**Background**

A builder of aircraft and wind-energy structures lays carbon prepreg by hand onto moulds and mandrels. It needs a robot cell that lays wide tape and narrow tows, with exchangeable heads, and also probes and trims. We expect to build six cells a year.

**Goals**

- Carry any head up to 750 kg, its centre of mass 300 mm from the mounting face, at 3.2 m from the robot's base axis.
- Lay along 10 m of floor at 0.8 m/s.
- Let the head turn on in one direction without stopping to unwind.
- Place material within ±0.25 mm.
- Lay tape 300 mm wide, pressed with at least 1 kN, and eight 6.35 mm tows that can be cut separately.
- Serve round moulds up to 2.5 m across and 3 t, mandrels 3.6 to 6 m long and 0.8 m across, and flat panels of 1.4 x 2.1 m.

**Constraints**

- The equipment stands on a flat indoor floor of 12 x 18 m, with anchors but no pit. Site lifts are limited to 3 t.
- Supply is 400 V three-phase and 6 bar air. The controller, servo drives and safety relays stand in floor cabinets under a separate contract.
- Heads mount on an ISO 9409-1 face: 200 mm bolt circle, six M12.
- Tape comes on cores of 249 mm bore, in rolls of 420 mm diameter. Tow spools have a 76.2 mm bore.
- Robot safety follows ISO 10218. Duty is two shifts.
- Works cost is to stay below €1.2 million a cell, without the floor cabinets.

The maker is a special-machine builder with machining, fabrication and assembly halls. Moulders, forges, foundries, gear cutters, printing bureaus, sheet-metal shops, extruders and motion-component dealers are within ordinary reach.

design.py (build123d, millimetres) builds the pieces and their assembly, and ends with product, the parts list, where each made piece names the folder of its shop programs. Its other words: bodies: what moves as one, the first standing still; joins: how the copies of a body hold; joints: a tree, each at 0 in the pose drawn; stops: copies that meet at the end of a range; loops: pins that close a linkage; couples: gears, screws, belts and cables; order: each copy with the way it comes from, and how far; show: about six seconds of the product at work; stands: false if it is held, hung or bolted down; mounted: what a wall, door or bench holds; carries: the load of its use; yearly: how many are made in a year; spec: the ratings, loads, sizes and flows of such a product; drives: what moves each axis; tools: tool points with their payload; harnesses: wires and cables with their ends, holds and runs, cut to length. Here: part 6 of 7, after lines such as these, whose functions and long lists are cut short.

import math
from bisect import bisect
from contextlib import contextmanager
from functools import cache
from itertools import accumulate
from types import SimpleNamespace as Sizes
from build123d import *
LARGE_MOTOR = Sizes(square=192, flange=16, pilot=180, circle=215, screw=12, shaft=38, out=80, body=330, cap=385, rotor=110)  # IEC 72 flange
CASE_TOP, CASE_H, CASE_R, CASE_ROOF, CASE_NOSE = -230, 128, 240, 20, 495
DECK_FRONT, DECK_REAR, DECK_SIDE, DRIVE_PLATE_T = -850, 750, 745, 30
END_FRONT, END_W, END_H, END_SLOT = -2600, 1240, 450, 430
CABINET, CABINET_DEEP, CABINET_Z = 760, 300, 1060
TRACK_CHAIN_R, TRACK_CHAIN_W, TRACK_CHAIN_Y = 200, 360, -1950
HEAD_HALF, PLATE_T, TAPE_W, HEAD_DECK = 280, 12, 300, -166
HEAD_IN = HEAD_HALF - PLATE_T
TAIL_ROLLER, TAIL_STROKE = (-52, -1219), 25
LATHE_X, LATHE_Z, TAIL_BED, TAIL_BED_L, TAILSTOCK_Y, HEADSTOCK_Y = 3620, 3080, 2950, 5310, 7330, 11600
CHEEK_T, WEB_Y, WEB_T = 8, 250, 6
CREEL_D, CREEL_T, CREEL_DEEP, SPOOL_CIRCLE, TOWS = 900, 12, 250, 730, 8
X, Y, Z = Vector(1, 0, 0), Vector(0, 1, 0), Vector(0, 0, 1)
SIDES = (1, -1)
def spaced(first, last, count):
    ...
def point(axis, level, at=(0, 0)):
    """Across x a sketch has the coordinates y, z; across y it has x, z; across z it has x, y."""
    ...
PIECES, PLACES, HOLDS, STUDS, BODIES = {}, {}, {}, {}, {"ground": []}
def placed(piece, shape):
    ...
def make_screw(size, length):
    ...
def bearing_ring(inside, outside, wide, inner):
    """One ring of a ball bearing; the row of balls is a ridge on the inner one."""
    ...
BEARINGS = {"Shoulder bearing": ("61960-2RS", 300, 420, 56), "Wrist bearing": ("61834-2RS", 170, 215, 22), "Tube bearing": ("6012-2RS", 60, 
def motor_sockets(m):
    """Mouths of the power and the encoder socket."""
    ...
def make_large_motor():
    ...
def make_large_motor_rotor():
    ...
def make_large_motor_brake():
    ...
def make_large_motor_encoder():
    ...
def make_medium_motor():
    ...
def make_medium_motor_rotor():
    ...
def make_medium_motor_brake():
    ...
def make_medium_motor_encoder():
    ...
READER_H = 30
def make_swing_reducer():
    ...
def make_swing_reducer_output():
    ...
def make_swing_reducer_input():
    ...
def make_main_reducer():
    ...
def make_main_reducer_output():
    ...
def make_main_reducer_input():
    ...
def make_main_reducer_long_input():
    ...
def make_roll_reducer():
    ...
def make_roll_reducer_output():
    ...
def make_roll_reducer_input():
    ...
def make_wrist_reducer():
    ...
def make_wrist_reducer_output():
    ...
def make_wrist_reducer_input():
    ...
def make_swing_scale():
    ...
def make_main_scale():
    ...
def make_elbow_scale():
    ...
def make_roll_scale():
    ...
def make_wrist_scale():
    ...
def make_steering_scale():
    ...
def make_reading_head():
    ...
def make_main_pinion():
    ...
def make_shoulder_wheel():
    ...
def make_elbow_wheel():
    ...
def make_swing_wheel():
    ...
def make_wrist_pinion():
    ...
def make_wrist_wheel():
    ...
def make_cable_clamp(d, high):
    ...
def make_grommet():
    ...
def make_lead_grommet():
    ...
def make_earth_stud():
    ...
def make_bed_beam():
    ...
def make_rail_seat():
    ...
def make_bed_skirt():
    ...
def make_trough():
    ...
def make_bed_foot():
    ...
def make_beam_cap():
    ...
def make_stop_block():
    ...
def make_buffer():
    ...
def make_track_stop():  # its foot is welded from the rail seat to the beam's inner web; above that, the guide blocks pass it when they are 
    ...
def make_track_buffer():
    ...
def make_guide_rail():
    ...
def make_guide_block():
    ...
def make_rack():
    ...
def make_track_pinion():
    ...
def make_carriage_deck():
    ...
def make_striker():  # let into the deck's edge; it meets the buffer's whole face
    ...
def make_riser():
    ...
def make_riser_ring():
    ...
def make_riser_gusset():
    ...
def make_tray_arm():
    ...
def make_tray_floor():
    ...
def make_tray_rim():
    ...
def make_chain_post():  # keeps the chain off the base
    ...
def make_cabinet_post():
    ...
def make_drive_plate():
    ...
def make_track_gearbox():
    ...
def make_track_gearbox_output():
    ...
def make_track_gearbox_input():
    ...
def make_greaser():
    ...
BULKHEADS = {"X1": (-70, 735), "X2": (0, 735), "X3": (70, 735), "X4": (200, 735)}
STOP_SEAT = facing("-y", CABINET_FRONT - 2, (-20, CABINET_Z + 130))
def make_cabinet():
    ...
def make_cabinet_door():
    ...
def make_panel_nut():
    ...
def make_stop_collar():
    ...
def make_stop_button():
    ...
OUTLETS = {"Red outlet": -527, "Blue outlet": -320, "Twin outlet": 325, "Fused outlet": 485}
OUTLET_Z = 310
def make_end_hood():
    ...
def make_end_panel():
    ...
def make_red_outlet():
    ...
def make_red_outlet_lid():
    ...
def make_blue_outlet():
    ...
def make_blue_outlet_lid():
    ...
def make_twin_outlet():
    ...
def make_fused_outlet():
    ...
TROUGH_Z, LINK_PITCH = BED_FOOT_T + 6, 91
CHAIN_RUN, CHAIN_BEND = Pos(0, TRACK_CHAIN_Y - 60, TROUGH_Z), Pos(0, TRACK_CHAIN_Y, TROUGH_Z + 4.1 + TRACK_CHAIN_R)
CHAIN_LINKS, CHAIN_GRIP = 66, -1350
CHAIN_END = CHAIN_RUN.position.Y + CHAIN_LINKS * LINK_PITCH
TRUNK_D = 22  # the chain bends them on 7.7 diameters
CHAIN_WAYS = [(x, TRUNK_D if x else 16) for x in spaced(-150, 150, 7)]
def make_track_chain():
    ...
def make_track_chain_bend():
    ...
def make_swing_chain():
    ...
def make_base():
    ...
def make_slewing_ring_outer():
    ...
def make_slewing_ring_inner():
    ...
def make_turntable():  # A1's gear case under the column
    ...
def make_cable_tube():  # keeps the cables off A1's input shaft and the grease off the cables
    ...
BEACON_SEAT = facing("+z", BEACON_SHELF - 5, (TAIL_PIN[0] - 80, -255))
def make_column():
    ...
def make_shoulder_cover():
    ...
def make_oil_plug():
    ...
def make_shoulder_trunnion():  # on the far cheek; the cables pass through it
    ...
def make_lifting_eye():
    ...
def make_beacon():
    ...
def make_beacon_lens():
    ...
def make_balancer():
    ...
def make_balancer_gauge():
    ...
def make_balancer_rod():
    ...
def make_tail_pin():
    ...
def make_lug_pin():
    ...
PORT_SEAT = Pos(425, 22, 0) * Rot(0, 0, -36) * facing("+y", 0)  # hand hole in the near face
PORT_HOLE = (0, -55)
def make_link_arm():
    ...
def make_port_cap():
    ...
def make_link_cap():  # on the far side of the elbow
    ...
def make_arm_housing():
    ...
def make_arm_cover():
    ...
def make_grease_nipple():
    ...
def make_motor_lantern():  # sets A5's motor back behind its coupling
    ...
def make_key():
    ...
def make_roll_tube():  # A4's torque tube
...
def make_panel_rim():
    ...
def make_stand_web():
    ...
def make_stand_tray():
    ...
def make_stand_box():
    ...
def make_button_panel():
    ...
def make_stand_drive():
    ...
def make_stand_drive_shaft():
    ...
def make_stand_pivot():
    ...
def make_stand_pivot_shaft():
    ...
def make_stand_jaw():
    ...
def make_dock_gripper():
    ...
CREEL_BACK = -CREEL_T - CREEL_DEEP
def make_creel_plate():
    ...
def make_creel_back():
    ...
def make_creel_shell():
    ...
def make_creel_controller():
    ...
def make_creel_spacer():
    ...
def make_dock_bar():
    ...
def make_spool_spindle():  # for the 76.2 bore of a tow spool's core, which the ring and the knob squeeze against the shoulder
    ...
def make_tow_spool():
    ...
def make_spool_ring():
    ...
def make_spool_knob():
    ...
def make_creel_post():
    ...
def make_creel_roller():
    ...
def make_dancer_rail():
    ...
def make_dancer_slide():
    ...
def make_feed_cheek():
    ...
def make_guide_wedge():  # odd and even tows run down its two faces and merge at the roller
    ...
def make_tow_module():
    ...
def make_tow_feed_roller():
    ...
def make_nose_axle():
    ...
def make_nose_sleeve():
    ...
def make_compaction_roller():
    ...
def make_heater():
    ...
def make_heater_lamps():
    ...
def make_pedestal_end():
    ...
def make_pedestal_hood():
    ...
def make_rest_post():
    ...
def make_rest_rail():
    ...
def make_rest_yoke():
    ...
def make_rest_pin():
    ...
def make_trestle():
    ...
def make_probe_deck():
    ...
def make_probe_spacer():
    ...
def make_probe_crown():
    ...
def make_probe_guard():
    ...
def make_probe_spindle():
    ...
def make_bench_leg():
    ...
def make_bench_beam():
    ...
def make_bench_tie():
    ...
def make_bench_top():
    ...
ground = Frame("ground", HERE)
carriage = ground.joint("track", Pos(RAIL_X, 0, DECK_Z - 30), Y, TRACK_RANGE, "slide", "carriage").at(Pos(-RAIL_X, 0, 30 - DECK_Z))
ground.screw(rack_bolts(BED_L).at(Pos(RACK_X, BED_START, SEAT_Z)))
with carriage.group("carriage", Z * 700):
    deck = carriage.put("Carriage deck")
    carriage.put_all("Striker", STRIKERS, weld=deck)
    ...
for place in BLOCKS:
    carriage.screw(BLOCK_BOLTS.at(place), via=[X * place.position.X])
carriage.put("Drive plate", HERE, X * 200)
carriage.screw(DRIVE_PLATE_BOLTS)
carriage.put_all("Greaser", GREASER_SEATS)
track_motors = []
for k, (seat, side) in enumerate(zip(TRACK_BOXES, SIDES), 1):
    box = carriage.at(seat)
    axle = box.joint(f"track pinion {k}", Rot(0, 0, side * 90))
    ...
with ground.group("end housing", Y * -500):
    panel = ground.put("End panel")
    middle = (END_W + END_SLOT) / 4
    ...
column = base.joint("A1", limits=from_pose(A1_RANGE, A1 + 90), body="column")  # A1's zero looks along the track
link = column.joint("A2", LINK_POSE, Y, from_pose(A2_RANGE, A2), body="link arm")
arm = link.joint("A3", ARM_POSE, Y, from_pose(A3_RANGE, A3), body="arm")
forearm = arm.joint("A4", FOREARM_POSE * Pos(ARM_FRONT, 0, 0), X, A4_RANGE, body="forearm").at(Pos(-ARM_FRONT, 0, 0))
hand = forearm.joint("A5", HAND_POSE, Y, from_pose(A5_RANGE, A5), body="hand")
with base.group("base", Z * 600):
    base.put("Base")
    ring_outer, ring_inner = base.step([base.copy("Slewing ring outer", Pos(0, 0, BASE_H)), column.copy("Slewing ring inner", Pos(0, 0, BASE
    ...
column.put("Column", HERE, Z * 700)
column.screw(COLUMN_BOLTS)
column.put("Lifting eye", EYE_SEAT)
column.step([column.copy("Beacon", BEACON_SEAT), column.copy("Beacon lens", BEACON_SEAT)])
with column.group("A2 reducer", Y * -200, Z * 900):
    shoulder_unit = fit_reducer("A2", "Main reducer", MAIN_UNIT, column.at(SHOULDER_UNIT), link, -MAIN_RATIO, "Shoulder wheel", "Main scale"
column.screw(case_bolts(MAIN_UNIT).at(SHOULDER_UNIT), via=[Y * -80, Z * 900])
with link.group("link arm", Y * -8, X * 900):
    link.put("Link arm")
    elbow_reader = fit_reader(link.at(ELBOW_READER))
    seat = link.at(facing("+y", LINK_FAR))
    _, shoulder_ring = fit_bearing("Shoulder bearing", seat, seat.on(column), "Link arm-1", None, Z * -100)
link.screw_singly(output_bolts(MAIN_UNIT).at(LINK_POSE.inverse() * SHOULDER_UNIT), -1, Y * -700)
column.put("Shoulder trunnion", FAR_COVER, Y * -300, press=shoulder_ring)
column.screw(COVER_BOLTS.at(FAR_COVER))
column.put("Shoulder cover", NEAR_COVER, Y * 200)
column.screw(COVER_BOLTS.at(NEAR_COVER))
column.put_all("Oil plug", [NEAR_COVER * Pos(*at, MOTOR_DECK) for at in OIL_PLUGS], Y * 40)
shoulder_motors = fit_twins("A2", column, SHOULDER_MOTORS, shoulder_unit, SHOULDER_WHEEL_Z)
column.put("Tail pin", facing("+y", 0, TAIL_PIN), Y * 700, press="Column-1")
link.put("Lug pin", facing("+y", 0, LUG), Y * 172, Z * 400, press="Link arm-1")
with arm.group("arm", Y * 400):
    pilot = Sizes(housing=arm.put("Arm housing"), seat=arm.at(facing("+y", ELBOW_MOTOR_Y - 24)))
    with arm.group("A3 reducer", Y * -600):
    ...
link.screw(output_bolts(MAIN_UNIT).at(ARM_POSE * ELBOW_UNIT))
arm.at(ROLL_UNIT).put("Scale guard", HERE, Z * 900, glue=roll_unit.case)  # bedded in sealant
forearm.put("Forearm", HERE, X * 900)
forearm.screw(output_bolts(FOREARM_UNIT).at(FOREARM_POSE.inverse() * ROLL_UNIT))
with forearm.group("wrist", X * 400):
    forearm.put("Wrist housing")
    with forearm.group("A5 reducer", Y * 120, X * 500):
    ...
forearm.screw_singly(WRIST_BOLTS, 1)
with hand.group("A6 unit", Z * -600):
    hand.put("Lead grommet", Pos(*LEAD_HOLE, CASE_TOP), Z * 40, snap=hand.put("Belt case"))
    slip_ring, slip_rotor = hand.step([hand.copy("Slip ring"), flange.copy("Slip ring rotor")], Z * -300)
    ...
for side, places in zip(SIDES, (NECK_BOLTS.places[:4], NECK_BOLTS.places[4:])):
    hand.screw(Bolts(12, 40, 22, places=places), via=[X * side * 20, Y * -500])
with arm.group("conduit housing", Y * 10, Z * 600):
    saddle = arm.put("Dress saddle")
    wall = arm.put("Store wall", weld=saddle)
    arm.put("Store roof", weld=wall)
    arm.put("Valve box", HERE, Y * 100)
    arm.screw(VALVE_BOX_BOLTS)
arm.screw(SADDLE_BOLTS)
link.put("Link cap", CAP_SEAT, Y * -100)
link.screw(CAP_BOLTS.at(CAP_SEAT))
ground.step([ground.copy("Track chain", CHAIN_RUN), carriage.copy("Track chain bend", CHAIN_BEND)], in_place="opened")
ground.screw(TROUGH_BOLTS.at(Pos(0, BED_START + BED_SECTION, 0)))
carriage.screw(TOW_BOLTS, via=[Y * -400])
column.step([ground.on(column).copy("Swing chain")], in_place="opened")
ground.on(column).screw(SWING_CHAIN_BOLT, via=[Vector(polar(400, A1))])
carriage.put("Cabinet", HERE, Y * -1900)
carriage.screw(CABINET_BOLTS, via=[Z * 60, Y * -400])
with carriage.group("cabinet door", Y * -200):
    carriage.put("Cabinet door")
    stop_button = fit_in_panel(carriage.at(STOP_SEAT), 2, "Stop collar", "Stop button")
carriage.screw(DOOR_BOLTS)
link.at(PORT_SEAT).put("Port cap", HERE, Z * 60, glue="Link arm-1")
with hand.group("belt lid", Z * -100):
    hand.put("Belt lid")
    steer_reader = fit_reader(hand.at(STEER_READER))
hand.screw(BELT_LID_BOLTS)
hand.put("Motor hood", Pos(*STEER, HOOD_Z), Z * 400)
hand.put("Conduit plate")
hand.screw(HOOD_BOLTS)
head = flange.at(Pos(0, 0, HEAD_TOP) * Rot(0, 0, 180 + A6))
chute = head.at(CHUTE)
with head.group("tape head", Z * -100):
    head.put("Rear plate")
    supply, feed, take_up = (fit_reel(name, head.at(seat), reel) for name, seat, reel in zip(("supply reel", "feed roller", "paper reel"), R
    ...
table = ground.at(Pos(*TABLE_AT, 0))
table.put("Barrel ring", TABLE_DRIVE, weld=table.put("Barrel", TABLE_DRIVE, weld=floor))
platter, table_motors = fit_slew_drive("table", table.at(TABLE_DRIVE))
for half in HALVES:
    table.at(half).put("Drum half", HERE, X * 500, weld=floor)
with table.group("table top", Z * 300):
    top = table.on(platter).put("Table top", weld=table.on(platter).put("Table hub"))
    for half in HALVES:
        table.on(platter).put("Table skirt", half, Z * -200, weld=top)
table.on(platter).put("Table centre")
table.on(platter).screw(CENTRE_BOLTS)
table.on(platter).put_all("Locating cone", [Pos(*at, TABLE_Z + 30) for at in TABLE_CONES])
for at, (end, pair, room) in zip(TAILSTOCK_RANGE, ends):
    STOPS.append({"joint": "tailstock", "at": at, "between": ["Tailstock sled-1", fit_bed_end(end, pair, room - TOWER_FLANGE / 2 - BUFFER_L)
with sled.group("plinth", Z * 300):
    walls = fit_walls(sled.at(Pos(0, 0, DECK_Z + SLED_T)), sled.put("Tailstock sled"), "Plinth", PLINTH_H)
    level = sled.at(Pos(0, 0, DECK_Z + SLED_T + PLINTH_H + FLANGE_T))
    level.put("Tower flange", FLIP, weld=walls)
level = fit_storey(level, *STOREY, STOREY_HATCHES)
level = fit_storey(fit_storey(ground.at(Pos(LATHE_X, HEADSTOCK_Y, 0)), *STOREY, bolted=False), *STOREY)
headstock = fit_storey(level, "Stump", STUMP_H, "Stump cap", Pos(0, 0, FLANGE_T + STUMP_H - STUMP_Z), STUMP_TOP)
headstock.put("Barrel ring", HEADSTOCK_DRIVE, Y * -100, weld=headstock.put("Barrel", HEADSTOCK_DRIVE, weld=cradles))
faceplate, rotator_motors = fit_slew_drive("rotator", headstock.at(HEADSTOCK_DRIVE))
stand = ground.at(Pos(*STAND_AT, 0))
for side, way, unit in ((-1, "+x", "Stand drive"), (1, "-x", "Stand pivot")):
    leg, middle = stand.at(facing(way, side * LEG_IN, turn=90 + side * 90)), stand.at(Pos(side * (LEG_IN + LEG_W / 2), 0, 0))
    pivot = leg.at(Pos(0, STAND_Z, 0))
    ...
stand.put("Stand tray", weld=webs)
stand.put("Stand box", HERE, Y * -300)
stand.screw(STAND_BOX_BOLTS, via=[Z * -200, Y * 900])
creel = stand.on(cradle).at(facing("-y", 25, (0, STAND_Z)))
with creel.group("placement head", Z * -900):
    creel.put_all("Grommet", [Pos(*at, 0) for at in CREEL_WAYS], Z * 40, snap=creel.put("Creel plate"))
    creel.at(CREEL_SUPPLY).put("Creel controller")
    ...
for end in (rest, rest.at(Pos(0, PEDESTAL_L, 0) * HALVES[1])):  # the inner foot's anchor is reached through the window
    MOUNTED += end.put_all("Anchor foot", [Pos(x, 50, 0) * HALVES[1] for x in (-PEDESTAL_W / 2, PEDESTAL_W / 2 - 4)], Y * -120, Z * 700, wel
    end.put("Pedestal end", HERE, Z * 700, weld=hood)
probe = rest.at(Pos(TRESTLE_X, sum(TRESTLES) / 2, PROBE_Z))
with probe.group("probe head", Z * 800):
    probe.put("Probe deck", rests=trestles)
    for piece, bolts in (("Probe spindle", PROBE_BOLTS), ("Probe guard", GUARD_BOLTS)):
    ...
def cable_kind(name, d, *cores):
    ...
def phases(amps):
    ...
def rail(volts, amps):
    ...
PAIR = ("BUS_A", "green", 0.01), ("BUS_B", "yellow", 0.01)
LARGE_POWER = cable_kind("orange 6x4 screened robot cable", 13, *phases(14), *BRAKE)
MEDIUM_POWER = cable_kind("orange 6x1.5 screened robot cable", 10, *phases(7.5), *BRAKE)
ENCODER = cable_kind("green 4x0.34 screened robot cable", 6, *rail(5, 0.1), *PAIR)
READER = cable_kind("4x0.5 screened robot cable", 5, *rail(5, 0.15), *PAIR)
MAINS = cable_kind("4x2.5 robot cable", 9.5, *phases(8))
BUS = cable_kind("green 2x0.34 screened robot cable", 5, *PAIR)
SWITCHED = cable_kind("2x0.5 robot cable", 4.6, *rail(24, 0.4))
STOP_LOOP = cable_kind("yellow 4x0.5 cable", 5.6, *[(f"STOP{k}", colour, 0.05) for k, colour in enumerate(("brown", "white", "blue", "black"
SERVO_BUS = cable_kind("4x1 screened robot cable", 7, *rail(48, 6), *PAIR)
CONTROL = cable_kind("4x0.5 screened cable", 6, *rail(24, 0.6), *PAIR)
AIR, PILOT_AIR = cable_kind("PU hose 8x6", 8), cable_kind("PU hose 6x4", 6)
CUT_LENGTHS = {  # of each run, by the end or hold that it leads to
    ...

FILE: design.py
    "Placement head feed 2": {"feed 2": 420},
    "Placement head module 2": {"module 2": 285},
    "Placement head air 2": {"module": 580},
    "Placement head heater": {"heater": 570},
    "Placement head mains": {"mains": 300},
    "Placement head bus": {"bus": 295},
    "End panel earth": {"stud": 115},
    "Carriage deck earth": {"stud": 290},
    "Head deck earth": {"stud": 90},
    "Creel plate earth": {"stud": 105},
    "Probe deck earth": {"stud": 200},
    "Stand web earth": {"stud": 130},
    "Stand": {"drive": 1395, "panel": 1675},
    "Stand mains": {"box": 225},
    "Stand beacon": {"stand beacon": 125},
    "Probe head": {"probe": 125},
    "Rotary table": {"floor": 465, "table motor 1 power": 790, "table motor 1 encoder": 775, "table motor 2 power": 755, "table motor 2 encoder": 805},
    "Headstock 1": {"floor": 2465, "rotator motor 1 power": 1300, "rotator motor 1 encoder": 1350},
    "Headstock 2": {"floor": 2465, "rotator motor 2 power": 1345, "rotator motor 2 encoder": 1305},
}


class Harness:
    def __init__(self, name, after=None):
        self.name, self.pins = name, {}
        self.entry = {"name": name, **({"after": after} if after else {}), "ends": {}, "holds": {}, "runs": [], "cables": []}
        HARNESSES.append(self.entry)

    def end(self, name, copy, by, frame, at, out, **more):
        self.entry["ends"][name] = {**({"on": copy} if copy else {}), "by": by, "at": frame.spot(at), "out": frame.way(out), **more}
        return name

    def hold(self, name, frame, at, along, **more):
        self.entry["holds"][name] = {**more, "at": frame.spot(at), "along": frame.way(along)}
        return name

    def run(self, first, last, frame=None, *points, **more):
        self.entry["holds"].update({name: HOLDS[name] for name in (first, last) if name in HOLDS})
        self.entry["runs"].append({"via": [first, CUT_LENGTHS.get(self.name, {}).get(last, 0), *map(frame.spot if frame else list, points), last], **more})

    def cable(self, kind, first, last, label=""):
        """The cores take the next free pins at both ends."""
        def pin(end):
            self.pins[end] = self.pins.get(end, 0) + 1
            return str(self.pins[end])
        cores = [[f"{label} {net}".strip(), pin(first), pin(last), colour, amps] for net, colour, amps in kind.cores]
        self.entry["cables"].append({"kind": kind.name, "d": kind.d, "from": first, "to": last, **({"cores": cores} if cores else {})})

    def branch(self, kind, source, fork, end, *way, label=None):
        self.run(fork, end, *way)
        self.cable(kind, source, end, end if label is None else label)

    def motor(self, motor, sources, fork, frame, *points):
        """Power and encoder cable of a servomotor."""
        kinds = (LARGE_POWER if motor.sizes is LARGE_MOTOR else MEDIUM_POWER, ENCODER)
        for kind, source, word, plug, mouth in zip(kinds, sources, ("power", "encoder"), ("M23 6", "M17 4"), motor_sockets(motor.sizes)):
            self.branch(kind, source, fork, self.end(f"{motor.name} {word}", motor.case, plug, motor.seat, mouth, -Z, keyed="by its length and label"), frame, *points)

    def reader(self, axis, reader, source, fork, out, *way, by="lead", level=READER_H / 2):
        self.branch(READER, source, fork, self.end(axis + " reader", reader.copy, by, reader.seat, Vector(13 * out.X, 17 * out.Y, level), out), *way)

    def hood(self, name, ways, amps, mm2):
        """A heavy-duty plug on the back of the carriage's cabinet."""
        return self.end(name, "Cabinet-1", f"heavy-duty {ways}", carriage, point("y", DECK_FRONT + 12, BULKHEADS[name]), Y, row=[0, 0, 1], amps=amps, mm2=mm2, keyed="coding pins", fitted_in_place=True)


HARNESSES = []

# ---- From the cabinet up the arm
loom = Harness("Arm", after="Cabinet-1")
for name, ways, amps, mm2 in (("X1", 36, 35, 6), ("X2", 24, 16, 4), ("X3", 64, 10, 2.5)):
    loom.run("riser", loom.hood(name, ways, amps, mm2), cover="braid")
loom.run("riser", loom.end("air", "Cabinet-1", "fitting", carriage, (-170, DECK_FRONT, 720), Y))
loom.run("riser", "column foot", column, (0, 0, 60), (0, 0, 430))
for motor, side in zip(swing_motors, SIDES):
    loom.motor(motor, ("X1", "X3"), "column foot", column, (-370, side * 50, 630), (-310, side * 120, 540), (-200, side * 150, 515))
loom.run("column foot", "near cheek", column, (-400, 110, 690), (-280, 260, 700), (-60, 310, 760), (90, 420, 825), cover="ties")
for motor, x in zip(shoulder_motors, (470, 660)):
    loom.motor(motor, ("X1", "X3"), "near cheek", column, (x, 540, 890))
loom.reader("A2", shoulder_unit.reader, "X3", "column foot", X, column, (-340, 100, 720), (-200, 250, 790), (0, 280, 850), (240, 230, 1000))
loom.branch(SWITCHED, "X3", "column foot", loom.end("beacon", "Beacon-1", "M12 4", column.at(BEACON_SEAT), (28, 0, 42), X), column, (-400, -60, 760), (-500, -265, 960))
loom.run("column foot", "tail", column, (-400, -120, 740), (-425, -380, 838), (-370, -510, 850), (-220, -555, 880), cover="braid")
loom.run("tail", "far cheek", cover="braid")
loom.run("far cheek", "link", link, (0, -430, 0), (40, -250, 0), (250, -160, 0), (600, -270, -30))
loom.run("link", "elbow", arm, (0, -520, 0), (30, -700, -10), (250, -830, -30), (450, -650, -30), (470, -400, -20))
for k, (at, slope) in enumerate((((616, -139, 125), -0.8), ((767, -227, 126), -0.44), ((1006, -298, 134.5), -0.06)), 1):
    loom.hold(f"link face {k}", link, at, (X + Y * slope).normalized(), by="glue", on="Link arm-1")
loom.run("link", "link face 1", link, (700, -330, -10), (430, -170, 45), *[(PORT_SEAT * Pos(*PORT_HOLE, level)).position for level in (-70, 5, 40)], (520, -25, 110))
loom.run("link face 1", "link face 2")
loom.run("link face 2", "link face 3")
loom.reader("A3", elbow_reader, "X3", "link face 3", -Y, link, (1100, -280, 100))
loom.run("elbow", loom.hold("chin", arm, (515, 0, -168), X, by="glue", on="Arm housing-1"), arm, (450, -245, 240), (400, -235, 180), (390, -215, -20), (400, -130, -170), (450, -10, -182))
loom.reader("A4", roll_unit.reader, "X3", "chin", X, arm, (555, 0, -188), (590, 0, -195), level=5)
loom.run("elbow", "shelf front", arm, (440, -200, 320), cover="braid")
for motor, x in zip(elbow_motors, (95, -90)):
    loom.motor(motor, ("X1", "X3"), "shelf front", arm, (x, 220, 320), (x, 330, 285), (x * 1.2, 420, 160))
loom.branch(SWITCHED, "X3", "shelf front", loom.end("valve box", "Valve box-1", "M12 4", arm, (275, 355, 240), -X), arm, (130, 200, 320), (135, 315, 290))
for name, y, z in (("air in", 340, 205), ("air out", 370, 205), ("unlock", 355, 175)):
    loom.run("shelf front", loom.end(name, "Valve box-1", "fitting", arm, (275, y, z), -X), arm, (115, 200, 330), (115, 315, 300), (150, y, z + 30))
loom.cable(AIR, "air", "air in")
loom.run("shelf front", "shelf rear", cover="braid")
loom.motor(roll_motor, ("X2", "X3"), "shelf rear", arm, (-360, 150, 280), (-385, 165, 130))
loom.motor(bend_motor, ("X2", "X3"), "shelf rear", arm, (-400, 30, 270))
CONDUIT = "conduit 30"
loom.run("shelf rear", "conduit rear", arm, (-600, 90, 330), (-790, 225, 305), (-640, 365, 300), cover="braid")
loom.run("conduit rear", "conduit front", cover=CONDUIT)
loom.run("conduit front", "store", arm, (700, 365, 385), (830, 270, 460), (700, 170, 560), cover=CONDUIT)
loom.run("store", "forearm", arm, (-300, 220, 500), (-470, 65, 470), (-300, -95, 470), (470, -20, 480), (850, -40, 450), cover=CONDUIT)
loom.run("forearm", "hood", hand, (150, 30, 450), (380, 130, 480), (420, 350, 480), (250, 500, 470), cover=CONDUIT)
loom.run("hood", loom.hold("A6 unit", hand, (-135, 245, 160), Z, body="hand"), hand, (-130, 560, 460), (-235, 430, 450), (-215, 280, 380), cover="braid")
loom.motor(steer_motor, ("X2", "X3"), "A6 unit", hand, (-60, 280, 35))
loom.reader("A5", bend_unit.reader, "X3", "wrist", -Y, forearm, (1450, -85, 205))
loom.run("A6 unit", "wrist", forearm, (1520, 250, -60), (1380, 240, 60), (1380, 170, 200))
loom.reader("A6", steer_reader, "X3", "A6 unit", -Y, hand, (-155, 225, -170), (*LEAD_HOLE, CASE_TOP), (*LEAD_HOLE, CASE_TOP - 50), by="M8 4")
loom.run("A6 unit", "wrist centre", hand, (-100, 290, 30), cover="braid")
for kind, source, name, at in ((MAINS, "X2", "head power", (0, -20)), (BUS, "X3", "head bus", (-26, 15)), (AIR, "air out", "head air", (26, 15)), (PILOT_AIR, "unlock", "changer air", (0, 30))):
    loom.branch(kind, source, "wrist centre", loom.end(name, slip_ring, "lead", hand, (*at, -190), Z), hand, (at[0] / 2, 170, 0), (at[0], 40, -30))

# ---- From the cabinet to the carriage's drives
loom = Harness("Carriage")
loom.run("deck", loom.hood("X4", 24, 16, 4), cover="ties")
for motor, points in zip(track_motors, ([(760, -680, 700)], [(760, -560, 720), (900, -250, 700), (900, 380, 690)])):
    loom.motor(motor, ("X4", "X4"), "deck", carriage, *points)
loom.reader("A1", swing_reader, "X4", "deck", X, carriage, (540, -600, 800), (480, -480, 1020), (390, -390, 1320))

loom = Harness("Stop button", after="Cabinet-1")
loom.end("terminals", "Cabinet-1", "M12 4", carriage, (-20, DECK_FRONT - 2, CABINET_Z - 150), -Y)
loom.branch(STOP_LOOP, "terminals", "terminals", loom.end("stop", stop_button, "M12 4", carriage.at(STOP_SEAT), (0, 0, -42), -Z))

# ---- Through the track's chain: six trunk cables and the air hose. The cabinet's terminals share them out; their cores aren't listed
TRUNKS = [cable_kind(f"orange chain cable, {cores}", TRUNK_D) for cores in ("12 cores of 4 mm2", "12 cores of 4 mm2", "16 cores of 2.5 mm2", "16 cores of 2.5 mm2", "30 cores of 1 mm2")]
TRUNKS[3:3] = cable_kind("PU hose 16x11", 16), cable_kind("green chain cable, 36 screened pairs", TRUNK_D)
for k, (kind, (x, _)) in enumerate(zip(TRUNKS, CHAIN_WAYS), 1):
    loom = Harness(f"Track {k}")
    loom.end("floor", None, "open", ground, (x, CHAIN_END + 300, TROUGH_Z + 34), -Y)
    loom.run("floor", loom.hold("fixed end", ground, (x, CHAIN_END - 15, TROUGH_Z + 34), -Y, by="Track chain-1"))
    loom.run("fixed end", loom.hold("driver", carriage, (x, CHAIN_GRIP, CHAIN_BEND.position.Z + TRACK_CHAIN_R - 30), -Y, by="Track chain bend-1"), chain=True)
    loom.branch(kind, "floor", "driver", loom.end("gland", "Cabinet-1", "mould", carriage, (x, DECK_FRONT - 80, CABINET_Z - CABINET / 2), -Z), carriage, (x, CHAIN_GRIP + 200, 425))

# ---- Service outlets in the end housing, each on its own circuit of the building
SINGLE_PHASE = cable_kind("grey 3x2.5 cable", 9, ("L", "brown", 13), ("N", "blue", 13), ("PE", "green-yellow", 0))
THREE_PHASE = cable_kind("grey 5x2.5 cable", 11, *phases(13), ("N", "blue", 0))
for piece, x in OUTLETS.items():
    loom = Harness(piece)
    loom.end("floor", None, "open", ground, (x, END_FRONT + 180, 5), Z)
    loom.branch(THREE_PHASE if piece == "Red outlet" else SINGLE_PHASE, "floor", "floor", loom.end("terminals", piece + "-1", "screw", ground, (x, END_FRONT, OUTLET_Z), Y, row=[1, 0, 0], pitch=4), label="")

# ---- Tape head
def deck_socket(loom, name, piece, by, at, out, **more):
    return loom.end(name, piece + "-1", by, head.at(Pos(*DECK_UNITS[piece], HEAD_DECK)), at, out, **more)


loom = Harness("Tape head mains", after="Tape-1")
loom.end("changer", tool_plate, "M17 4", head, (-35, 20, 0), -Z)
loom.branch(MAINS, "changer", "changer", deck_socket(loom, "head power", "Head supply", "M17 4", (108, -30, 50), X))
loom = Harness("Tape head bus", after="Tape-1")
loom.end("changer", tool_plate, "M12 4", head, (35, 20, 0), -Z)
loom.branch(BUS, "changer", "changer", deck_socket(loom, "head bus", "Head controller", "M12 4", (-108, -10, 50), -X))
loom = Harness("Tape head supply", after="Tape-1")
deck_socket(loom, "supply", "Head supply", "M23 6", (108, 25, 50), X)
loom.branch(cable_kind("6x4 cable", 13, *rail(48, 15) * 2, *rail(24, 2)), "supply", "supply", deck_socket(loom, "controller", "Head controller", "M23 6", (-108, 35, 50), -X), label="")  # two cores a pole share the 30 A

loom = Harness("Tape head drives", after="Tape-1")

loom.run("head rear", deck_socket(loom, "controller", "Head controller", "M40 20", (-60, 60, 45), Y, exit=head.way(-X)), head, (-70, 380, -150), (-90, 274, -100), (20, 200, -110), cover="braid")
for name, reel in (("supply reel", supply), ("feed roller", feed), ("paper reel", take_up)):
    loom.branch(SERVO_BUS, "controller", "head rear", loom.end(name, reel.case, "M12 power 4", reel.seat, REEL_SOCKET, Y), label="")
loom.run("head rear", "chute", head, (150, 410, -520))
loom.branch(SERVO_BUS, "controller", "chute", loom.end("cutter", "Cross slide-1", "M12 power 4", chute, (SLIDE_U, 310, -79), Y), label="")
loom.branch(SERVO_BUS, "controller", "chute", loom.end("knife", "Knife head-1", "M12 power 4", cutter, (KNIFE_U + 107.5, 0, -228), X), chute, (900, 150, -200), label="")

loom = Harness("Tape head controls", after="Tape-1")
deck_socket(loom, "controller", "Head controller", "M12 8", (-60, -60, 45), -Y)
loom.entry["ends"]["board"] = {"board": "Valve board-1", "ref": "J1"}
loom.branch(CONTROL, "controller", "controller", "board", head, (250, -130, -120), (-300, -110, -80), label="")
loom.branch(CONTROL, "controller", "controller", loom.end("screen", "Screen housing-1", "M12 4", head, (455, -HEAD_HALF, -100), Y), label="")

loom = Harness("Tape head valves", after="Tape-1")
for ref in ("J2", "J3"):
    loom.entry["ends"][ref] = {"board": "Valve board-1", "ref": ref}
    loom.run("under deck", ref, head, DECK_HOLE, (80, -200, -90), (-300, -170, -70))
loom.run("under deck", deck_socket(loom, "manifold", "Air manifold", "fitting", (108, -10, 26), X), head, DECK_HOLE, (180, -150, -110))
loom.run("under deck", "valves", head, (200, -248, -680), cover="braid")
loom.run("valves", "stalk", head, (-80, -248, -915), (-280, -248, -890))
terminal, coils = head.at(VALVES_SEAT), [(f"VALVE{k}", colour, 0.1) for k, colour in enumerate(("white", "blue", "black", "grey"), 1)]
loom.branch(cable_kind("5x0.34 cable", 5.2, ("+24VF", "brown", 0.4), *coils), "J2", "valves", loom.end("coils", "Valve terminal-1", "M12 5", terminal, (0, -30, 0), -Z), head, (-60, -190, -940), (-160, -180, -1020), label="")
loom.branch(AIR, "manifold", "valves", loom.end("air", "Valve terminal-1", "fitting", terminal, (-30, -30, 0), -Z), head, (-70, -195, -905), (-165, -180, -915), (-200, -175, -1000))
SENSOR = cable_kind("3x0.34 cable", 4.4, ("+24VF", "brown", 0.03), ("GND", "blue", 0.03), ("ROLL", "black", 0.01))
loom.branch(SENSOR, "J3", "stalk", loom.end("sensor", "Roll sensor-1", "M8 3", roll_sensor, (0, 0, -30), -Z, exit=head.way(Z)), head, (-570, -262, -740), (-690, -320, -780), label="")

loom = Harness("Tape head air", after="Tape-1")
loom.end("changer", tool_plate, "fitting", head, (0, -35, 0), -Z)
loom.branch(AIR, "changer", "changer", deck_socket(loom, "manifold", "Air manifold", "fitting", (60, 0, 36), Z))
for k, (at, x) in enumerate(zip(GAUGES, spaced(-80, 80, len(GAUGES))), 1):
    loom = Harness(f"Gauge {k}", after="Tape-1")
    deck_socket(loom, "manifold", "Air manifold", "fitting", (x, -25, 22), -Y)
    loom.branch(cable_kind("PU hose 4x2.5", 4), "manifold", "manifold", loom.end("gauge", f"Panel gauge-{k}", "fitting", head, point("y", 30 - HEAD_HALF, at), Y))

loom = Harness("Tail roller air", after="Tape-1")
loom.end("valve", "Valve terminal-1", "fitting", terminal, (-70, -30, 0), -Z)  # a Y fitting
for k, side in enumerate(SIDES, 1):
    loom.branch(PILOT_AIR, "valve", "valve", loom.end(f"cylinder {k}", f"Tail cylinder-{k}", "fitting", head, point("y", side * (HEAD_IN - CYLINDER_W), (TAIL_ROLLER[0] - 60, TAIL_ROLLER[1] + 100)), Y * -side))

# ---- Placement head: a lead from the controller to each load, and a hose from the changer to each tow module
def creel_lead(name, kind, plug, port, copy, frame, at, out, *points):
    loom = Harness(f"Placement head {name}", after="Creel spacer-4")
    loom.end("supply", "Creel controller-1", plug, creel, *port, keyed="coded and labelled")
    loom.branch(kind, "supply", "supply", loom.end(name, copy, plug, frame, at, out, keyed="coded and labelled"), creel, *points, label="")


for k, (spool, x) in enumerate(zip(spools, (80, 45, -45, -80, -80, -45, 45, 80))):
    side = 1 if k < TOWS / 2 else -1
    creel_lead(f"spool {k + 1}", SERVO_BUS, "M12 power 4", ((x, side * (20 if abs(x) > 60 else 45), -CREEL_T - 100), -Z), spool.case, spool.seat, REEL_SOCKET, Y)
for k, (unit, side) in enumerate(zip(tow_feeds, SIDES), 1):
    creel_lead(f"feed {k}", SERVO_BUS, "M12 power 4", ((side * 108, side * -40, -75), X * side), unit.case, unit.seat, REEL_SOCKET, Y, (side * 225, side * -20, -6))
    creel_lead(f"module {k}", CONTROL, "M8 4", ((0, side * 65, -60), Y * side), f"Tow module-{k}", creel, (0, side * 90, 190), -Z, (0, side * 160, -6))
    loom = Harness(f"Placement head air {k}", after="Creel spacer-4")
    loom.end("changer", creel_changer, "fitting", creel, (-40, side * 15, CREEL_BACK - 12), Z)
    loom.branch(PILOT_AIR, "changer", "changer", loom.end("module", f"Tow module-{k}", "fitting", creel, (-35, side * 90, 190), -Z), creel, (-55, side * 90, -190), (-50, side * 170, -100), (-15, side * 172, -6))
creel_lead("heater", cable_kind("4x1 silicone cable", 7, *phases(5)), "M12 power 4", ((30, 65, -80), Y), "Heater-1", creel, (20, 170, 480), -Z, (10, 175, -6))
creel_lead("mains", MAINS, "M17 4", ((-30, -65, -80), -Y), creel_changer, creel, (0, -40, CREEL_BACK - 12), Z, (-15, -190, -120), (0, -110, -165))
creel_lead("bus", BUS, "M12 4", ((30, -65, -80), -Y), creel_changer, creel, (38, -20, CREEL_BACK - 12), Z, (35, -170, -120), (40, -100, -170))

# ---- Each frame that carries mains has its own earth wire
for piece, after, source in (
    ("End panel", None, (None, "open", ground, (-250, END_FRONT + 40, 5), Z)),
    ("Carriage deck", None, ("Cabinet-1", "screw", carriage, (-365, DECK_FRONT, 700), Y)),
    ("Head deck", "Tape-1", ("Head supply-1", "screw", head.at(Pos(*DECK_UNITS["Head supply"], HEAD_DECK)), (-108, 40, 25), -X)),
    ("Creel plate", "Creel spacer-4", ("Creel controller-1", "screw", creel, (108, 35, -40), X)),
    ("Probe deck", None, (probe_changer, "screw", crown, (45, 0, 0), -Z)),
    ("Stand web", "Stand box-1", ("Stand box-1", "screw", stand, (-200, -WEB_Y, 140), Y)),
):
    loom, (stud, seat) = Harness(piece + " earth", after), STUDS[piece]
    loom.run(loom.end("earth", *source), loom.end("stud", stud, "ring M6", seat, (0, 0, 4), X, row=seat.way(Z)))
    loom.entry["wires"] = [["PE", "earth.1", "stud.1", "4 mm2 green-yellow"]]

# ---- Transfer stand and rotators
loom = Harness("Stand", after="Stand box-1")
loom.end("box", "Stand box-1", "M23 12", stand, (0, -WEB_Y, 310), Y)
INTO_LEG = stand, (-150, 0, 320), (-LEG_IN, 0, 320), (-LEG_IN - 90, 0, 450)
loom.branch(SERVO_BUS, "box", "box", loom.end("drive", "Stand drive-1", "M12 power 4", stand_drive, (0, -300, -CHEEK_T - 60), -Y), *INTO_LEG)
loom.branch(cable_kind("8x0.34 screened cable", 7, *CONTROL.cores, *STOP_LOOP.cores), "box", "box", loom.end("panel", "Button panel-1", "M12 8", panel, (0, 0, 0), -Z), *INTO_LEG)
loom = Harness("Stand mains", after="Stand box-1")
loom.end("floor", None, "open", stand, (200, -60, 5), Z)
loom.branch(cable_kind("grey 3x1.5 cable", 8, ("L", "brown", 4), ("N", "blue", 4), ("PE", "green-yellow", 0)), "floor", "floor", loom.end("box", "Stand box-1", "M12 power 3", stand, (200, -WEB_Y, 140), Y), label="")
loom = Harness("Stand beacon")
loom.end("panel", "Button panel-1", "M12 4", panel, (50, 150, 35), X)
loom.branch(SWITCHED, "panel", "panel", loom.end("stand beacon", "Beacon-2", "M12 4", panel.at(PANEL_BEACON), (28, 0, 42), X))

loom = Harness("Probe head")
loom.end("changer", probe_changer, "M17 6", crown, (0, 0, 0), -Z)
loom.branch(cable_kind("6x0.75 screened cable", 8, *phases(0.5), *PAIR), "changer", "changer", loom.end("probe", "Probe spindle-1", "lead", probe, (0, 0, 0), Z))

loom = Harness("Rotary table", after="@table drive")
loom.run("table floor", loom.end("floor", None, "open", table, (0, 950, 5), Z), cover="ties")
for motor, side in zip(table_motors, SIDES):
    loom.motor(motor, ("floor", "floor"), "table floor", table, (side * 60, 480, 260), (side * 170, 560, 500), (side * 290, 520, 605))

for k, (motor, side) in enumerate(zip(rotator_motors, SIDES), 1):
    loom = Harness(f"Headstock {k}")
    loom.run(loom.hold("tower", headstock, (side * 92, 0, STUMP_Z + 15), Z, by="tape", on="Stump cap-1"), loom.end("floor", None, "open", headstock, (side * 92, 0, 5 - LATHE_Z), Z))
    loom.motor(motor, ("floor", "floor"), "tower", headstock, (side * 330, -50, -300), (side * 450, -100, 250))


if __name__ == "__main__":
    assembly = Compound(children=[
        *placed("Bed foot", make_bed_foot()),  # Bed foot
        *placed("Trough", make_trough()),  # Trough
        *placed("Bed beam", make_bed_beam()),  # Bed beam
        *placed("Rail seat", make_rail_seat()),  # Rail seat
        *placed("Bed skirt", make_bed_skirt()),  # Bed skirt
        *placed("Beam cap", make_beam_cap()),  # Beam cap
        *placed("Stop block", make_stop_block()),  # Stop block
        *placed("Buffer", make_buffer()),  # Buffer
        *placed("Track stop", make_track_stop()),  # Track stop
        *placed("Track buffer", make_track_buffer()),  # Track buffer
        *placed("Striker", make_striker()),  # Striker
        *placed("Guide rail", make_guide_rail()),  # Guide rail
        *placed("Guide block", make_guide_block()),  # Guide block
        *placed("Rack", make_rack()),  # Rack
        *placed("Carriage deck", make_carriage_deck()),  # Carriage deck
        *placed("Earth stud", make_earth_stud()),  # Earth stud
        *placed("Cable clamp 54x180", make_cable_clamp(54, 180)),  # Cable clamp 54x180
        *placed("Cable clamp 21x180", make_cable_clamp(21, 180)),  # Cable clamp 21x180
        *placed("Riser", make_riser()),  # Riser
        *placed("Riser gusset", make_riser_gusset()),  # Riser gusset
        *placed("Riser ring", make_riser_ring()),  # Riser ring
        *placed("Cabinet post", make_cabinet_post()),  # Cabinet post
        *placed("Chain post", make_chain_post()),  # Chain post
        *placed("Tray arm", make_tray_arm()),  # Tray arm
        *placed("Tray floor", make_tray_floor()),  # Tray floor
        *placed("Tray rim", make_tray_rim()),  # Tray rim
        *placed("Drive plate", make_drive_plate()),  # Drive plate
        *placed("Greaser", make_greaser()),  # Greaser
        *placed("Track gearbox", make_track_gearbox()),  # Track gearbox
        *placed("Track gearbox output", make_track_gearbox_output()),  # Track gearbox output
        *placed("Track gearbox input", make_track_gearbox_input()),  # Track gearbox input
        *placed("Track pinion", make_track_pinion()),  # Track pinion
        *placed("Medium motor", make_medium_motor()),  # Medium motor
        *placed("Medium motor rotor", make_medium_motor_rotor()),  # Medium motor rotor
        *placed("Medium motor brake", make_medium_motor_brake()),  # Medium motor brake
        *placed("Medium motor encoder", make_medium_motor_encoder()),  # Medium motor encoder
        *placed("End panel", make_end_panel()),  # End panel
        *placed("End hood", make_end_hood()),  # End hood
        *placed("Red outlet", make_red_outlet()),  # Red outlet
        *placed("Red outlet lid", make_red_outlet_lid()),  # Red outlet lid
        *placed("Blue outlet", make_blue_outlet()),  # Blue outlet
        *placed("Blue outlet lid", make_blue_outlet_lid()),  # Blue outlet lid
        *placed("Twin outlet", make_twin_outlet()),  # Twin outlet
        *placed("Fused outlet", make_fused_outlet()),  # Fused outlet
        *placed("Base", make_base()),  # Base
        *placed("Slewing ring outer", make_slewing_ring_outer()),  # Slewing ring outer
        *placed("Slewing ring inner", make_slewing_ring_inner()),  # Slewing ring inner
        *placed("Turntable", make_turntable()),  # Turntable
        *placed("Cable clamp 54x290", make_cable_clamp(54, 290)),  # Cable clamp 54x290
        *placed("Swing reducer", make_swing_reducer()),  # Swing reducer
        *placed("Swing reducer output", make_swing_reducer_output()),  # Swing reducer output
        *placed("Swing reducer input", make_swing_reducer_input()),  # Swing reducer input
        *placed("Swing wheel", make_swing_wheel()),  # Swing wheel
        *placed("Cable tube", make_cable_tube()),  # Cable tube
        *placed("Swing scale", make_swing_scale()),  # Swing scale
        *placed("Large motor", make_large_motor()),  # Large motor
        *placed("Large motor rotor", make_large_motor_rotor()),  # Large motor rotor
        *placed("Large motor brake", make_large_motor_brake()),  # Large motor brake
        *placed("Large motor encoder", make_large_motor_encoder()),  # Large motor encoder
        *placed("Main pinion", make_main_pinion()),  # Main pinion
        *placed("Reading head", make_reading_head()),  # Reading head
        *placed("Column", make_column()),  # Column
        *placed("Cable clamp 26x45", make_cable_clamp(26, 45)),  # Cable clamp 26x45
        *placed("Cable clamp 40x130", make_cable_clamp(40, 130)),  # Cable clamp 40x130
        *placed("Cable clamp 40x180", make_cable_clamp(40, 180)),  # Cable clamp 40x180
        *placed("Lifting eye", make_lifting_eye()),  # Lifting eye
        *placed("Beacon", make_beacon()),  # Beacon
        *placed("Beacon lens", make_beacon_lens()),  # Beacon lens
        *placed("Main reducer", make_main_reducer()),  # Main reducer
        *placed("Main reducer output", make_main_reducer_output()),  # Main reducer output
        *placed("Main reducer input", make_main_reducer_input()),  # Main reducer input
        *placed("Shoulder wheel", make_shoulder_wheel()),  # Shoulder wheel
        *placed("Main scale", make_main_scale()),  # Main scale
        *placed("Link arm", make_link_arm()),  # Link arm
        *placed("Shoulder bearing outer", bearing_ring(*BEARINGS["Shoulder bearing"][1:], inner=False)),  # Shoulder bearing outer
        *placed("Shoulder bearing inner", bearing_ring(*BEARINGS["Shoulder bearing"][1:], inner=True)),  # Shoulder bearing inner
        *placed("Shoulder trunnion", make_shoulder_trunnion()),  # Shoulder trunnion
        *placed("Shoulder cover", make_shoulder_cover()),  # Shoulder cover
        *placed("Oil plug", make_oil_plug()),  # Oil plug
        *placed("Balancer", make_balancer()),  # Balancer
        *placed("Balancer gauge", make_balancer_gauge()),  # Balancer gauge
        *placed("Balancer rod", make_balancer_rod()),  # Balancer rod
        *placed("Tail pin", make_tail_pin()),  # Tail pin
        *placed("Lug pin", make_lug_pin()),  # Lug pin
        *placed("Arm housing", make_arm_housing()),  # Arm housing
        *placed("Cable clamp 40x45", make_cable_clamp(40, 45)),  # Cable clamp 40x45
        *placed("Main reducer long input", make_main_reducer_long_input()),  # Main reducer long input
        *placed("Elbow wheel", make_elbow_wheel()),  # Elbow wheel
        *placed("Elbow scale", make_elbow_scale()),  # Elbow scale
        *placed("Small bearing outer", bearing_ring(*BEARINGS["Small bearing"][1:], inner=False)),  # Small bearing outer
        *placed("Small bearing inner", bearing_ring(*BEARINGS["Small bearing"][1:], inner=True)),  # Small bearing inner
        *placed("Roll reducer", make_roll_reducer()),  # Roll reducer
        *placed("Roll reducer output", make_roll_reducer_output()),  # Roll reducer output
        *placed("Roll reducer input", make_roll_reducer_input()),  # Roll reducer input
        *placed("Roll scale", make_roll_scale()),  # Roll scale
        *placed("Grease nipple", make_grease_nipple()),  # Grease nipple
        *placed("Wrist reducer", make_wrist_reducer()),  # Wrist reducer
        *placed("Wrist reducer output", make_wrist_reducer_output()),  # Wrist reducer output
        *placed("Wrist reducer input", make_wrist_reducer_input()),  # Wrist reducer input
        *placed("Wrist scale", make_wrist_scale()),  # Wrist scale
        *placed("Tube coupling", make_tube_coupling()),  # Tube coupling
        *placed("Roll tube", make_roll_tube()),  # Roll tube
        *placed("Key", make_key()),  # Key
        *placed("Wrist wheel", make_wrist_wheel()),  # Wrist wheel
        *placed("Arm cover", make_arm_cover()),  # Arm cover
        *placed("Tube bearing outer", bearing_ring(*BEARINGS["Tube bearing"][1:], inner=False)),  # Tube bearing outer
        *placed("Tube bearing inner", bearing_ring(*BEARINGS["Tube bearing"][1:], inner=True)),  # Tube bearing inner
        *placed("Wrist pinion", make_wrist_pinion()),  # Wrist pinion
        *placed("Motor lantern", make_motor_lantern()),  # Motor lantern
        *placed("Bend shaft", make_bend_shaft()),  # Bend shaft
        *placed("Shaft coupling", make_shaft_coupling()),  # Shaft coupling
        *placed("Shaft bearing outer", bearing_ring(*BEARINGS["Shaft bearing"][1:], inner=False)),  # Shaft bearing outer
        *placed("Shaft bearing inner", bearing_ring(*BEARINGS["Shaft bearing"][1:], inner=True)),  # Shaft bearing inner
        *placed("Scale guard", make_scale_guard()),  # Scale guard
        *placed("Forearm", make_forearm()),  # Forearm
        *placed("Wrist housing", make_wrist_housing()),  # Wrist housing
        *placed("Cable clamp 5x20", make_cable_clamp(5, 20)),  # Cable clamp 5x20
        *placed("Wrist hub", make_wrist_hub()),  # Wrist hub
        *placed("Wrist bearing outer", bearing_ring(*BEARINGS["Wrist bearing"][1:], inner=False)),  # Wrist bearing outer
        *placed("Wrist bearing inner", bearing_ring(*BEARINGS["Wrist bearing"][1:], inner=True)),  # Wrist bearing inner
        *placed("Wrist trunnion", make_wrist_trunnion()),  # Wrist trunnion
        *placed("Bevel box", make_bevel_box()),  # Bevel box
        *placed("Bevel box output", make_bevel_box_output()),  # Bevel box output
        *placed("Bevel box input", make_bevel_box_input()),  # Bevel box input
        *placed("Gear lid", make_gear_lid()),  # Gear lid
        *placed("Belt case", make_belt_case()),  # Belt case
        *placed("Cable clamp 19x230", make_cable_clamp(19, 230)),  # Cable clamp 19x230
        *placed("Lead grommet", make_lead_grommet()),  # Lead grommet
        *placed("Slip ring", make_slip_ring()),  # Slip ring
        *placed("Slip ring rotor", make_slip_ring_rotor()),  # Slip ring rotor
        *placed("Steering bearing outer", make_steering_bearing_outer()),  # Steering bearing outer
        *placed("Steering bearing inner", make_steering_bearing_inner()),  # Steering bearing inner
        *placed("Output flange", make_output_flange()),  # Output flange
        *placed("Large pulley", make_large_pulley()),  # Large pulley
        *placed("Steering scale", make_steering_scale()),  # Steering scale
        *placed("Steering gearbox", make_steering_gearbox()),  # Steering gearbox
        *placed("Steering gearbox output", make_steering_gearbox_output()),  # Steering gearbox output
        *placed("Steering gearbox input", make_steering_gearbox_input()),  # Steering gearbox input
        *placed("Small pulley", make_small_pulley()),  # Small pulley
        *placed("Belt", make_belt()),  # Belt
        *placed("Tensioner post", make_tensioner_post()),  # Tensioner post
        *placed("Tensioner roller", make_tensioner_roller()),  # Tensioner roller
        *placed("Hood post", make_hood_post()),  # Hood post
        *placed("Dress saddle", make_dress_saddle()),  # Dress saddle
        *placed("Cable clamp 32x45", make_cable_clamp(32, 45)),  # Cable clamp 32x45
        *placed("Store wall", make_store_wall()),  # Store wall
        *placed("Store roof", make_store_roof()),  # Store roof
        *placed("Valve box", make_valve_box()),  # Valve box
        *placed("Link cap", make_link_cap()),  # Link cap
        *placed("Track chain", make_track_chain()),  # Track chain
        *placed("Track chain bend", make_track_chain_bend()),  # Track chain bend
        *placed("Swing chain", make_swing_chain()),  # Swing chain
        *placed("Cabinet", make_cabinet()),  # Cabinet
        *placed("Cabinet door", make_cabinet_door()),  # Cabinet door
        *placed("Stop collar", make_stop_collar()),  # Stop collar
        *placed("Stop button", make_stop_button()),  # Stop button
        *placed("Panel nut", make_panel_nut()),  # Panel nut
        *placed("Port cap", make_port_cap()),  # Port cap
        *placed("Belt lid", make_belt_lid()),  # Belt lid
        *placed("Changer master", make_changer_master()),  # Changer master
        *placed("Motor hood", make_motor_hood()),  # Motor hood
        *placed("Conduit plate", make_conduit_plate()),  # Conduit plate
        *placed("Rear plate", make_rear_plate()),  # Rear plate
        *placed("Cable clamp 20x130", make_cable_clamp(20, 130)),  # Cable clamp 20x130
        *placed("Cable clamp 14x130", make_cable_clamp(14, 130)),  # Cable clamp 14x130
        *placed("Reel drive", make_reel_drive()),  # Reel drive
        *placed("Reel drive shaft", make_reel_drive_shaft()),  # Reel drive shaft
        *placed("Reel hub", make_reel_hub()),  # Reel hub
        *placed("Supply chuck", make_supply_chuck()),  # Supply chuck
        *placed("Feed roller", make_feed_roller()),  # Feed roller
        *placed("Paper reel", make_paper_reel()),  # Paper reel
        *placed("Chuck jaw", make_chuck_jaw()),  # Chuck jaw
        *placed("Chuck spindle", make_chuck_spindle()),  # Chuck spindle
        *placed("Tape roll", make_tape_roll()),  # Tape roll
        *placed("Paper roll", make_paper_roll()),  # Paper roll
        *placed("Chuck face", make_chuck_face()),  # Chuck face
        *placed("Reel knob", make_reel_knob()),  # Reel knob
        *placed("Idler axle", make_idler_axle()),  # Idler axle
        *placed("Idler", make_idler()),  # Idler
        *placed("Axle washer", make_axle_washer()),  # Axle washer
        *placed("Edge guide", make_edge_guide()),  # Edge guide
        *placed("Head spacer", make_head_spacer()),  # Head spacer
        *placed("Head deck", make_head_deck()),  # Head deck
        *placed("Grommet", make_grommet()),  # Grommet
        *placed("Head supply", make_head_supply()),  # Head supply
        *placed("Head controller", make_head_controller()),  # Head controller
        *placed("Air manifold", make_air_manifold()),  # Air manifold
        *placed("Standoff", make_standoff()),  # Standoff
        *placed("Valve board", make_valve_board()),  # Valve board
        *placed("Head top", make_head_top()),  # Head top
        *placed("Changer plate", make_changer_plate()),  # Changer plate
        *placed("Anvil", make_anvil()),  # Anvil
        *placed("Chute rail", make_chute_rail()),  # Chute rail
        *placed("Shoe rod", make_shoe_rod()),  # Shoe rod
        *placed("Shoe segment", make_shoe_segment()),  # Shoe segment
        *placed("Cross slide", make_cross_slide()),  # Cross slide
        *placed("Cross slide carriage", make_cross_slide_carriage()),  # Cross slide carriage
        *placed("Knife head", make_knife_head()),  # Knife head
        *placed("Knife quill", make_knife_quill()),  # Knife quill
        *placed("Knife", make_knife()),  # Knife
        *placed("Chute post", make_chute_post()),  # Chute post
        *placed("Tail axle", make_tail_axle()),  # Tail axle
        *placed("Tail roller", make_tail_roller()),  # Tail roller
        *placed("Tail sleeve", make_tail_sleeve()),  # Tail sleeve
        *placed("Tail cylinder", make_tail_cylinder()),  # Tail cylinder
        *placed("Tail cylinder rod", make_tail_cylinder_rod()),  # Tail cylinder rod
        *placed("Front plate", make_front_plate()),  # Front plate
        *placed("Cable clamp 13x20", make_cable_clamp(13, 20)),  # Cable clamp 13x20
        *placed("Screen housing", make_screen_housing()),  # Screen housing
        *placed("Screen bezel", make_screen_bezel()),  # Screen bezel
        *placed("Screen", make_screen()),  # Screen
        *placed("Panel gauge", make_panel_gauge()),  # Panel gauge
        *placed("Lid latch", make_lid_latch()),  # Lid latch
        *placed("Dock block", make_dock_block()),  # Dock block
        *placed("Sensor stalk", make_sensor_stalk()),  # Sensor stalk
        *placed("Valve terminal", make_valve_terminal()),  # Valve terminal
        *placed("Roll sensor", make_roll_sensor()),  # Roll sensor
        *placed("Journal washer", make_journal_washer()),  # Journal washer
        *placed("Tape", make_tape()),  # Tape
        *placed("Head lid", make_head_lid()),  # Head lid
        *placed("Grille", make_grille()),  # Grille
        *placed("Table floor", make_table_floor()),  # Table floor
        *placed("Barrel", make_barrel()),  # Barrel
        *placed("Barrel ring", make_barrel_ring()),  # Barrel ring
        *placed("Slew drive output", make_slew_drive_output()),  # Slew drive output
        *placed("Slew drive input", make_slew_drive_input()),  # Slew drive input
        *placed("Slew drive", make_slew_drive()),  # Slew drive
        *placed("Slew drive stage", make_slew_drive_stage()),  # Slew drive stage
        *placed("Drum half", make_drum_half()),  # Drum half

        *placed("Table hub", make_table_hub()),  # Table hub
        *placed("Table top", make_table_top()),  # Table top
        *placed("Table skirt", make_table_skirt()),  # Table skirt
        *placed("Table centre", make_table_centre()),  # Table centre
        *placed("Locating cone", make_locating_cone()),  # Locating cone
        *placed("Short bed beam", make_short_bed_beam()),  # Short bed beam
        *placed("Short rail seat", make_short_rail_seat()),  # Short rail seat
        *placed("Short bed skirt", make_short_bed_skirt()),  # Short bed skirt
        *placed("Bed cover", make_bed_cover()),  # Bed cover
        *placed("Index bar", make_index_bar()),  # Index bar
        *placed("Rail clamp", make_rail_clamp()),  # Rail clamp
        *placed("Short guide rail", make_short_guide_rail()),  # Short guide rail
        *placed("Tailstock sled", make_tailstock_sled()),  # Tailstock sled
        *placed("Plinth wall", make_plinth_wall()),  # Plinth wall
        *placed("Tower flange", make_tower_flange()),  # Tower flange
        *placed("Tail chain", make_tail_chain()),  # Tail chain
        *placed("Tail chain bend", make_tail_chain_bend()),  # Tail chain bend
        *placed("Storey front", make_storey_front()),  # Storey front
        *placed("Storey wall", make_storey_wall()),  # Storey wall
        *placed("Tower hatch", make_tower_hatch()),  # Tower hatch
        *placed("Spire front", make_spire_front()),  # Spire front
        *placed("Spire wall", make_spire_wall()),  # Spire wall
        *placed("Spire cap", make_spire_cap()),  # Spire cap
        *placed("Quill housing", make_quill_housing()),  # Quill housing
        *placed("Quill", make_quill()),  # Quill
        *placed("Quill clamp", make_quill_clamp()),  # Quill clamp
        *placed("Tail faceplate", make_tail_faceplate()),  # Tail faceplate
        *placed("Stump wall", make_stump_wall()),  # Stump wall
        *placed("Stump cap", make_stump_cap()),  # Stump cap
        *placed("Barrel cradle", make_barrel_cradle()),  # Barrel cradle
        *placed("Cross arm", make_cross_arm()),  # Cross arm
        *placed("Pivot cheek", make_pivot_cheek()),  # Pivot cheek
        *placed("Panel rim", make_panel_rim()),  # Panel rim
        *placed("Stand rim", make_stand_rim()),  # Stand rim
        *placed("Stand cheek", make_stand_cheek()),  # Stand cheek
        *placed("Anchor foot", make_anchor_foot()),  # Anchor foot
        *placed("Stand drive", make_stand_drive()),  # Stand drive
        *placed("Stand drive shaft", make_stand_drive_shaft()),  # Stand drive shaft
        *placed("Button panel", make_button_panel()),  # Button panel
        *placed("Stand jaw", make_stand_jaw()),  # Stand jaw
        *placed("Dock gripper", make_dock_gripper()),  # Dock gripper
        *placed("Stand pivot", make_stand_pivot()),  # Stand pivot
        *placed("Stand pivot shaft", make_stand_pivot_shaft()),  # Stand pivot shaft
        *placed("Stand web", make_stand_web()),  # Stand web
        *placed("Stand tray", make_stand_tray()),  # Stand tray
        *placed("Stand box", make_stand_box()),  # Stand box
        *placed("Leg hatch", make_leg_hatch()),  # Leg hatch
        *placed("Creel plate", make_creel_plate()),  # Creel plate
        *placed("Creel controller", make_creel_controller()),  # Creel controller
        *placed("Spool spindle", make_spool_spindle()),  # Spool spindle
        *placed("Dock bar", make_dock_bar()),  # Dock bar
        *placed("Dancer rail", make_dancer_rail()),  # Dancer rail
        *placed("Dancer slide", make_dancer_slide()),  # Dancer slide
        *placed("Creel post", make_creel_post()),  # Creel post
        *placed("Creel roller", make_creel_roller()),  # Creel roller
        *placed("Guide wedge", make_guide_wedge()),  # Guide wedge
        *placed("Tow module", make_tow_module()),  # Tow module
        *placed("Feed cheek", make_feed_cheek()),  # Feed cheek
        *placed("Nose axle", make_nose_axle()),  # Nose axle
        *placed("Nose sleeve", make_nose_sleeve()),  # Nose sleeve
        *placed("Compaction roller", make_compaction_roller()),  # Compaction roller
        *placed("Tow feed roller", make_tow_feed_roller()),  # Tow feed roller
        *placed("Heater", make_heater()),  # Heater
        *placed("Heater lamps", make_heater_lamps()),  # Heater lamps
        *placed("Tow spool", make_tow_spool()),  # Tow spool
        *placed("Spool ring", make_spool_ring()),  # Spool ring
        *placed("Spool knob", make_spool_knob()),  # Spool knob
        *placed("Creel spacer", make_creel_spacer()),  # Creel spacer
        *placed("Creel back", make_creel_back()),  # Creel back
        *placed("Creel shell", make_creel_shell()),  # Creel shell
        *placed("Pedestal hood", make_pedestal_hood()),  # Pedestal hood
        *placed("Pedestal end", make_pedestal_end()),  # Pedestal end
        *placed("Rest post", make_rest_post()),  # Rest post
        *placed("Rest rail", make_rest_rail()),  # Rest rail
        *placed("Rest yoke", make_rest_yoke()),  # Rest yoke
        *placed("Rest pin", make_rest_pin()),  # Rest pin
        *placed("Trestle", make_trestle()),  # Trestle
        *placed("Probe deck", make_probe_deck()),  # Probe deck
        *placed("Probe spindle", make_probe_spindle()),  # Probe spindle
        *placed("Probe guard", make_probe_guard()),  # Probe guard
        *placed("Probe spacer", make_probe_spacer()),  # Probe spacer
        *placed("Probe crown", make_probe_crown()),  # Probe crown
        *placed("Bench leg", make_bench_leg()),  # Bench leg
        *placed("Bench tie", make_bench_tie()),  # Bench tie
        *placed("Bench beam", make_bench_beam()),  # Bench beam
        *placed("Bench top", make_bench_top()),  # Bench top
        *placed("Screw M3x8", make_screw(3, 8)),  # Screw M3x8
        *placed("Screw M4x12", make_screw(4, 12)),  # Screw M4x12
        *placed("Screw M4x30", make_screw(4, 30)),  # Screw M4x30
        *placed("Screw M5x10", make_screw(5, 10)),  # Screw M5x10
        *placed("Screw M5x16", make_screw(5, 16)),  # Screw M5x16
        *placed("Screw M5x25", make_screw(5, 25)),  # Screw M5x25
        *placed("Screw M6x10", make_screw(6, 10)),  # Screw M6x10
        *placed("Screw M6x12", make_screw(6, 12)),  # Screw M6x12
        *placed("Screw M6x16", make_screw(6, 16)),  # Screw M6x16
        *placed("Screw M6x25", make_screw(6, 25)),  # Screw M6x25
        *placed("Screw M8x16", make_screw(8, 16)),  # Screw M8x16
        *placed("Screw M8x20", make_screw(8, 20)),  # Screw M8x20
        *placed("Screw M8x30", make_screw(8, 30)),  # Screw M8x30
        *placed("Screw M8x50", make_screw(8, 50)),  # Screw M8x50
        *placed("Screw M8x70", make_screw(8, 70)),  # Screw M8x70
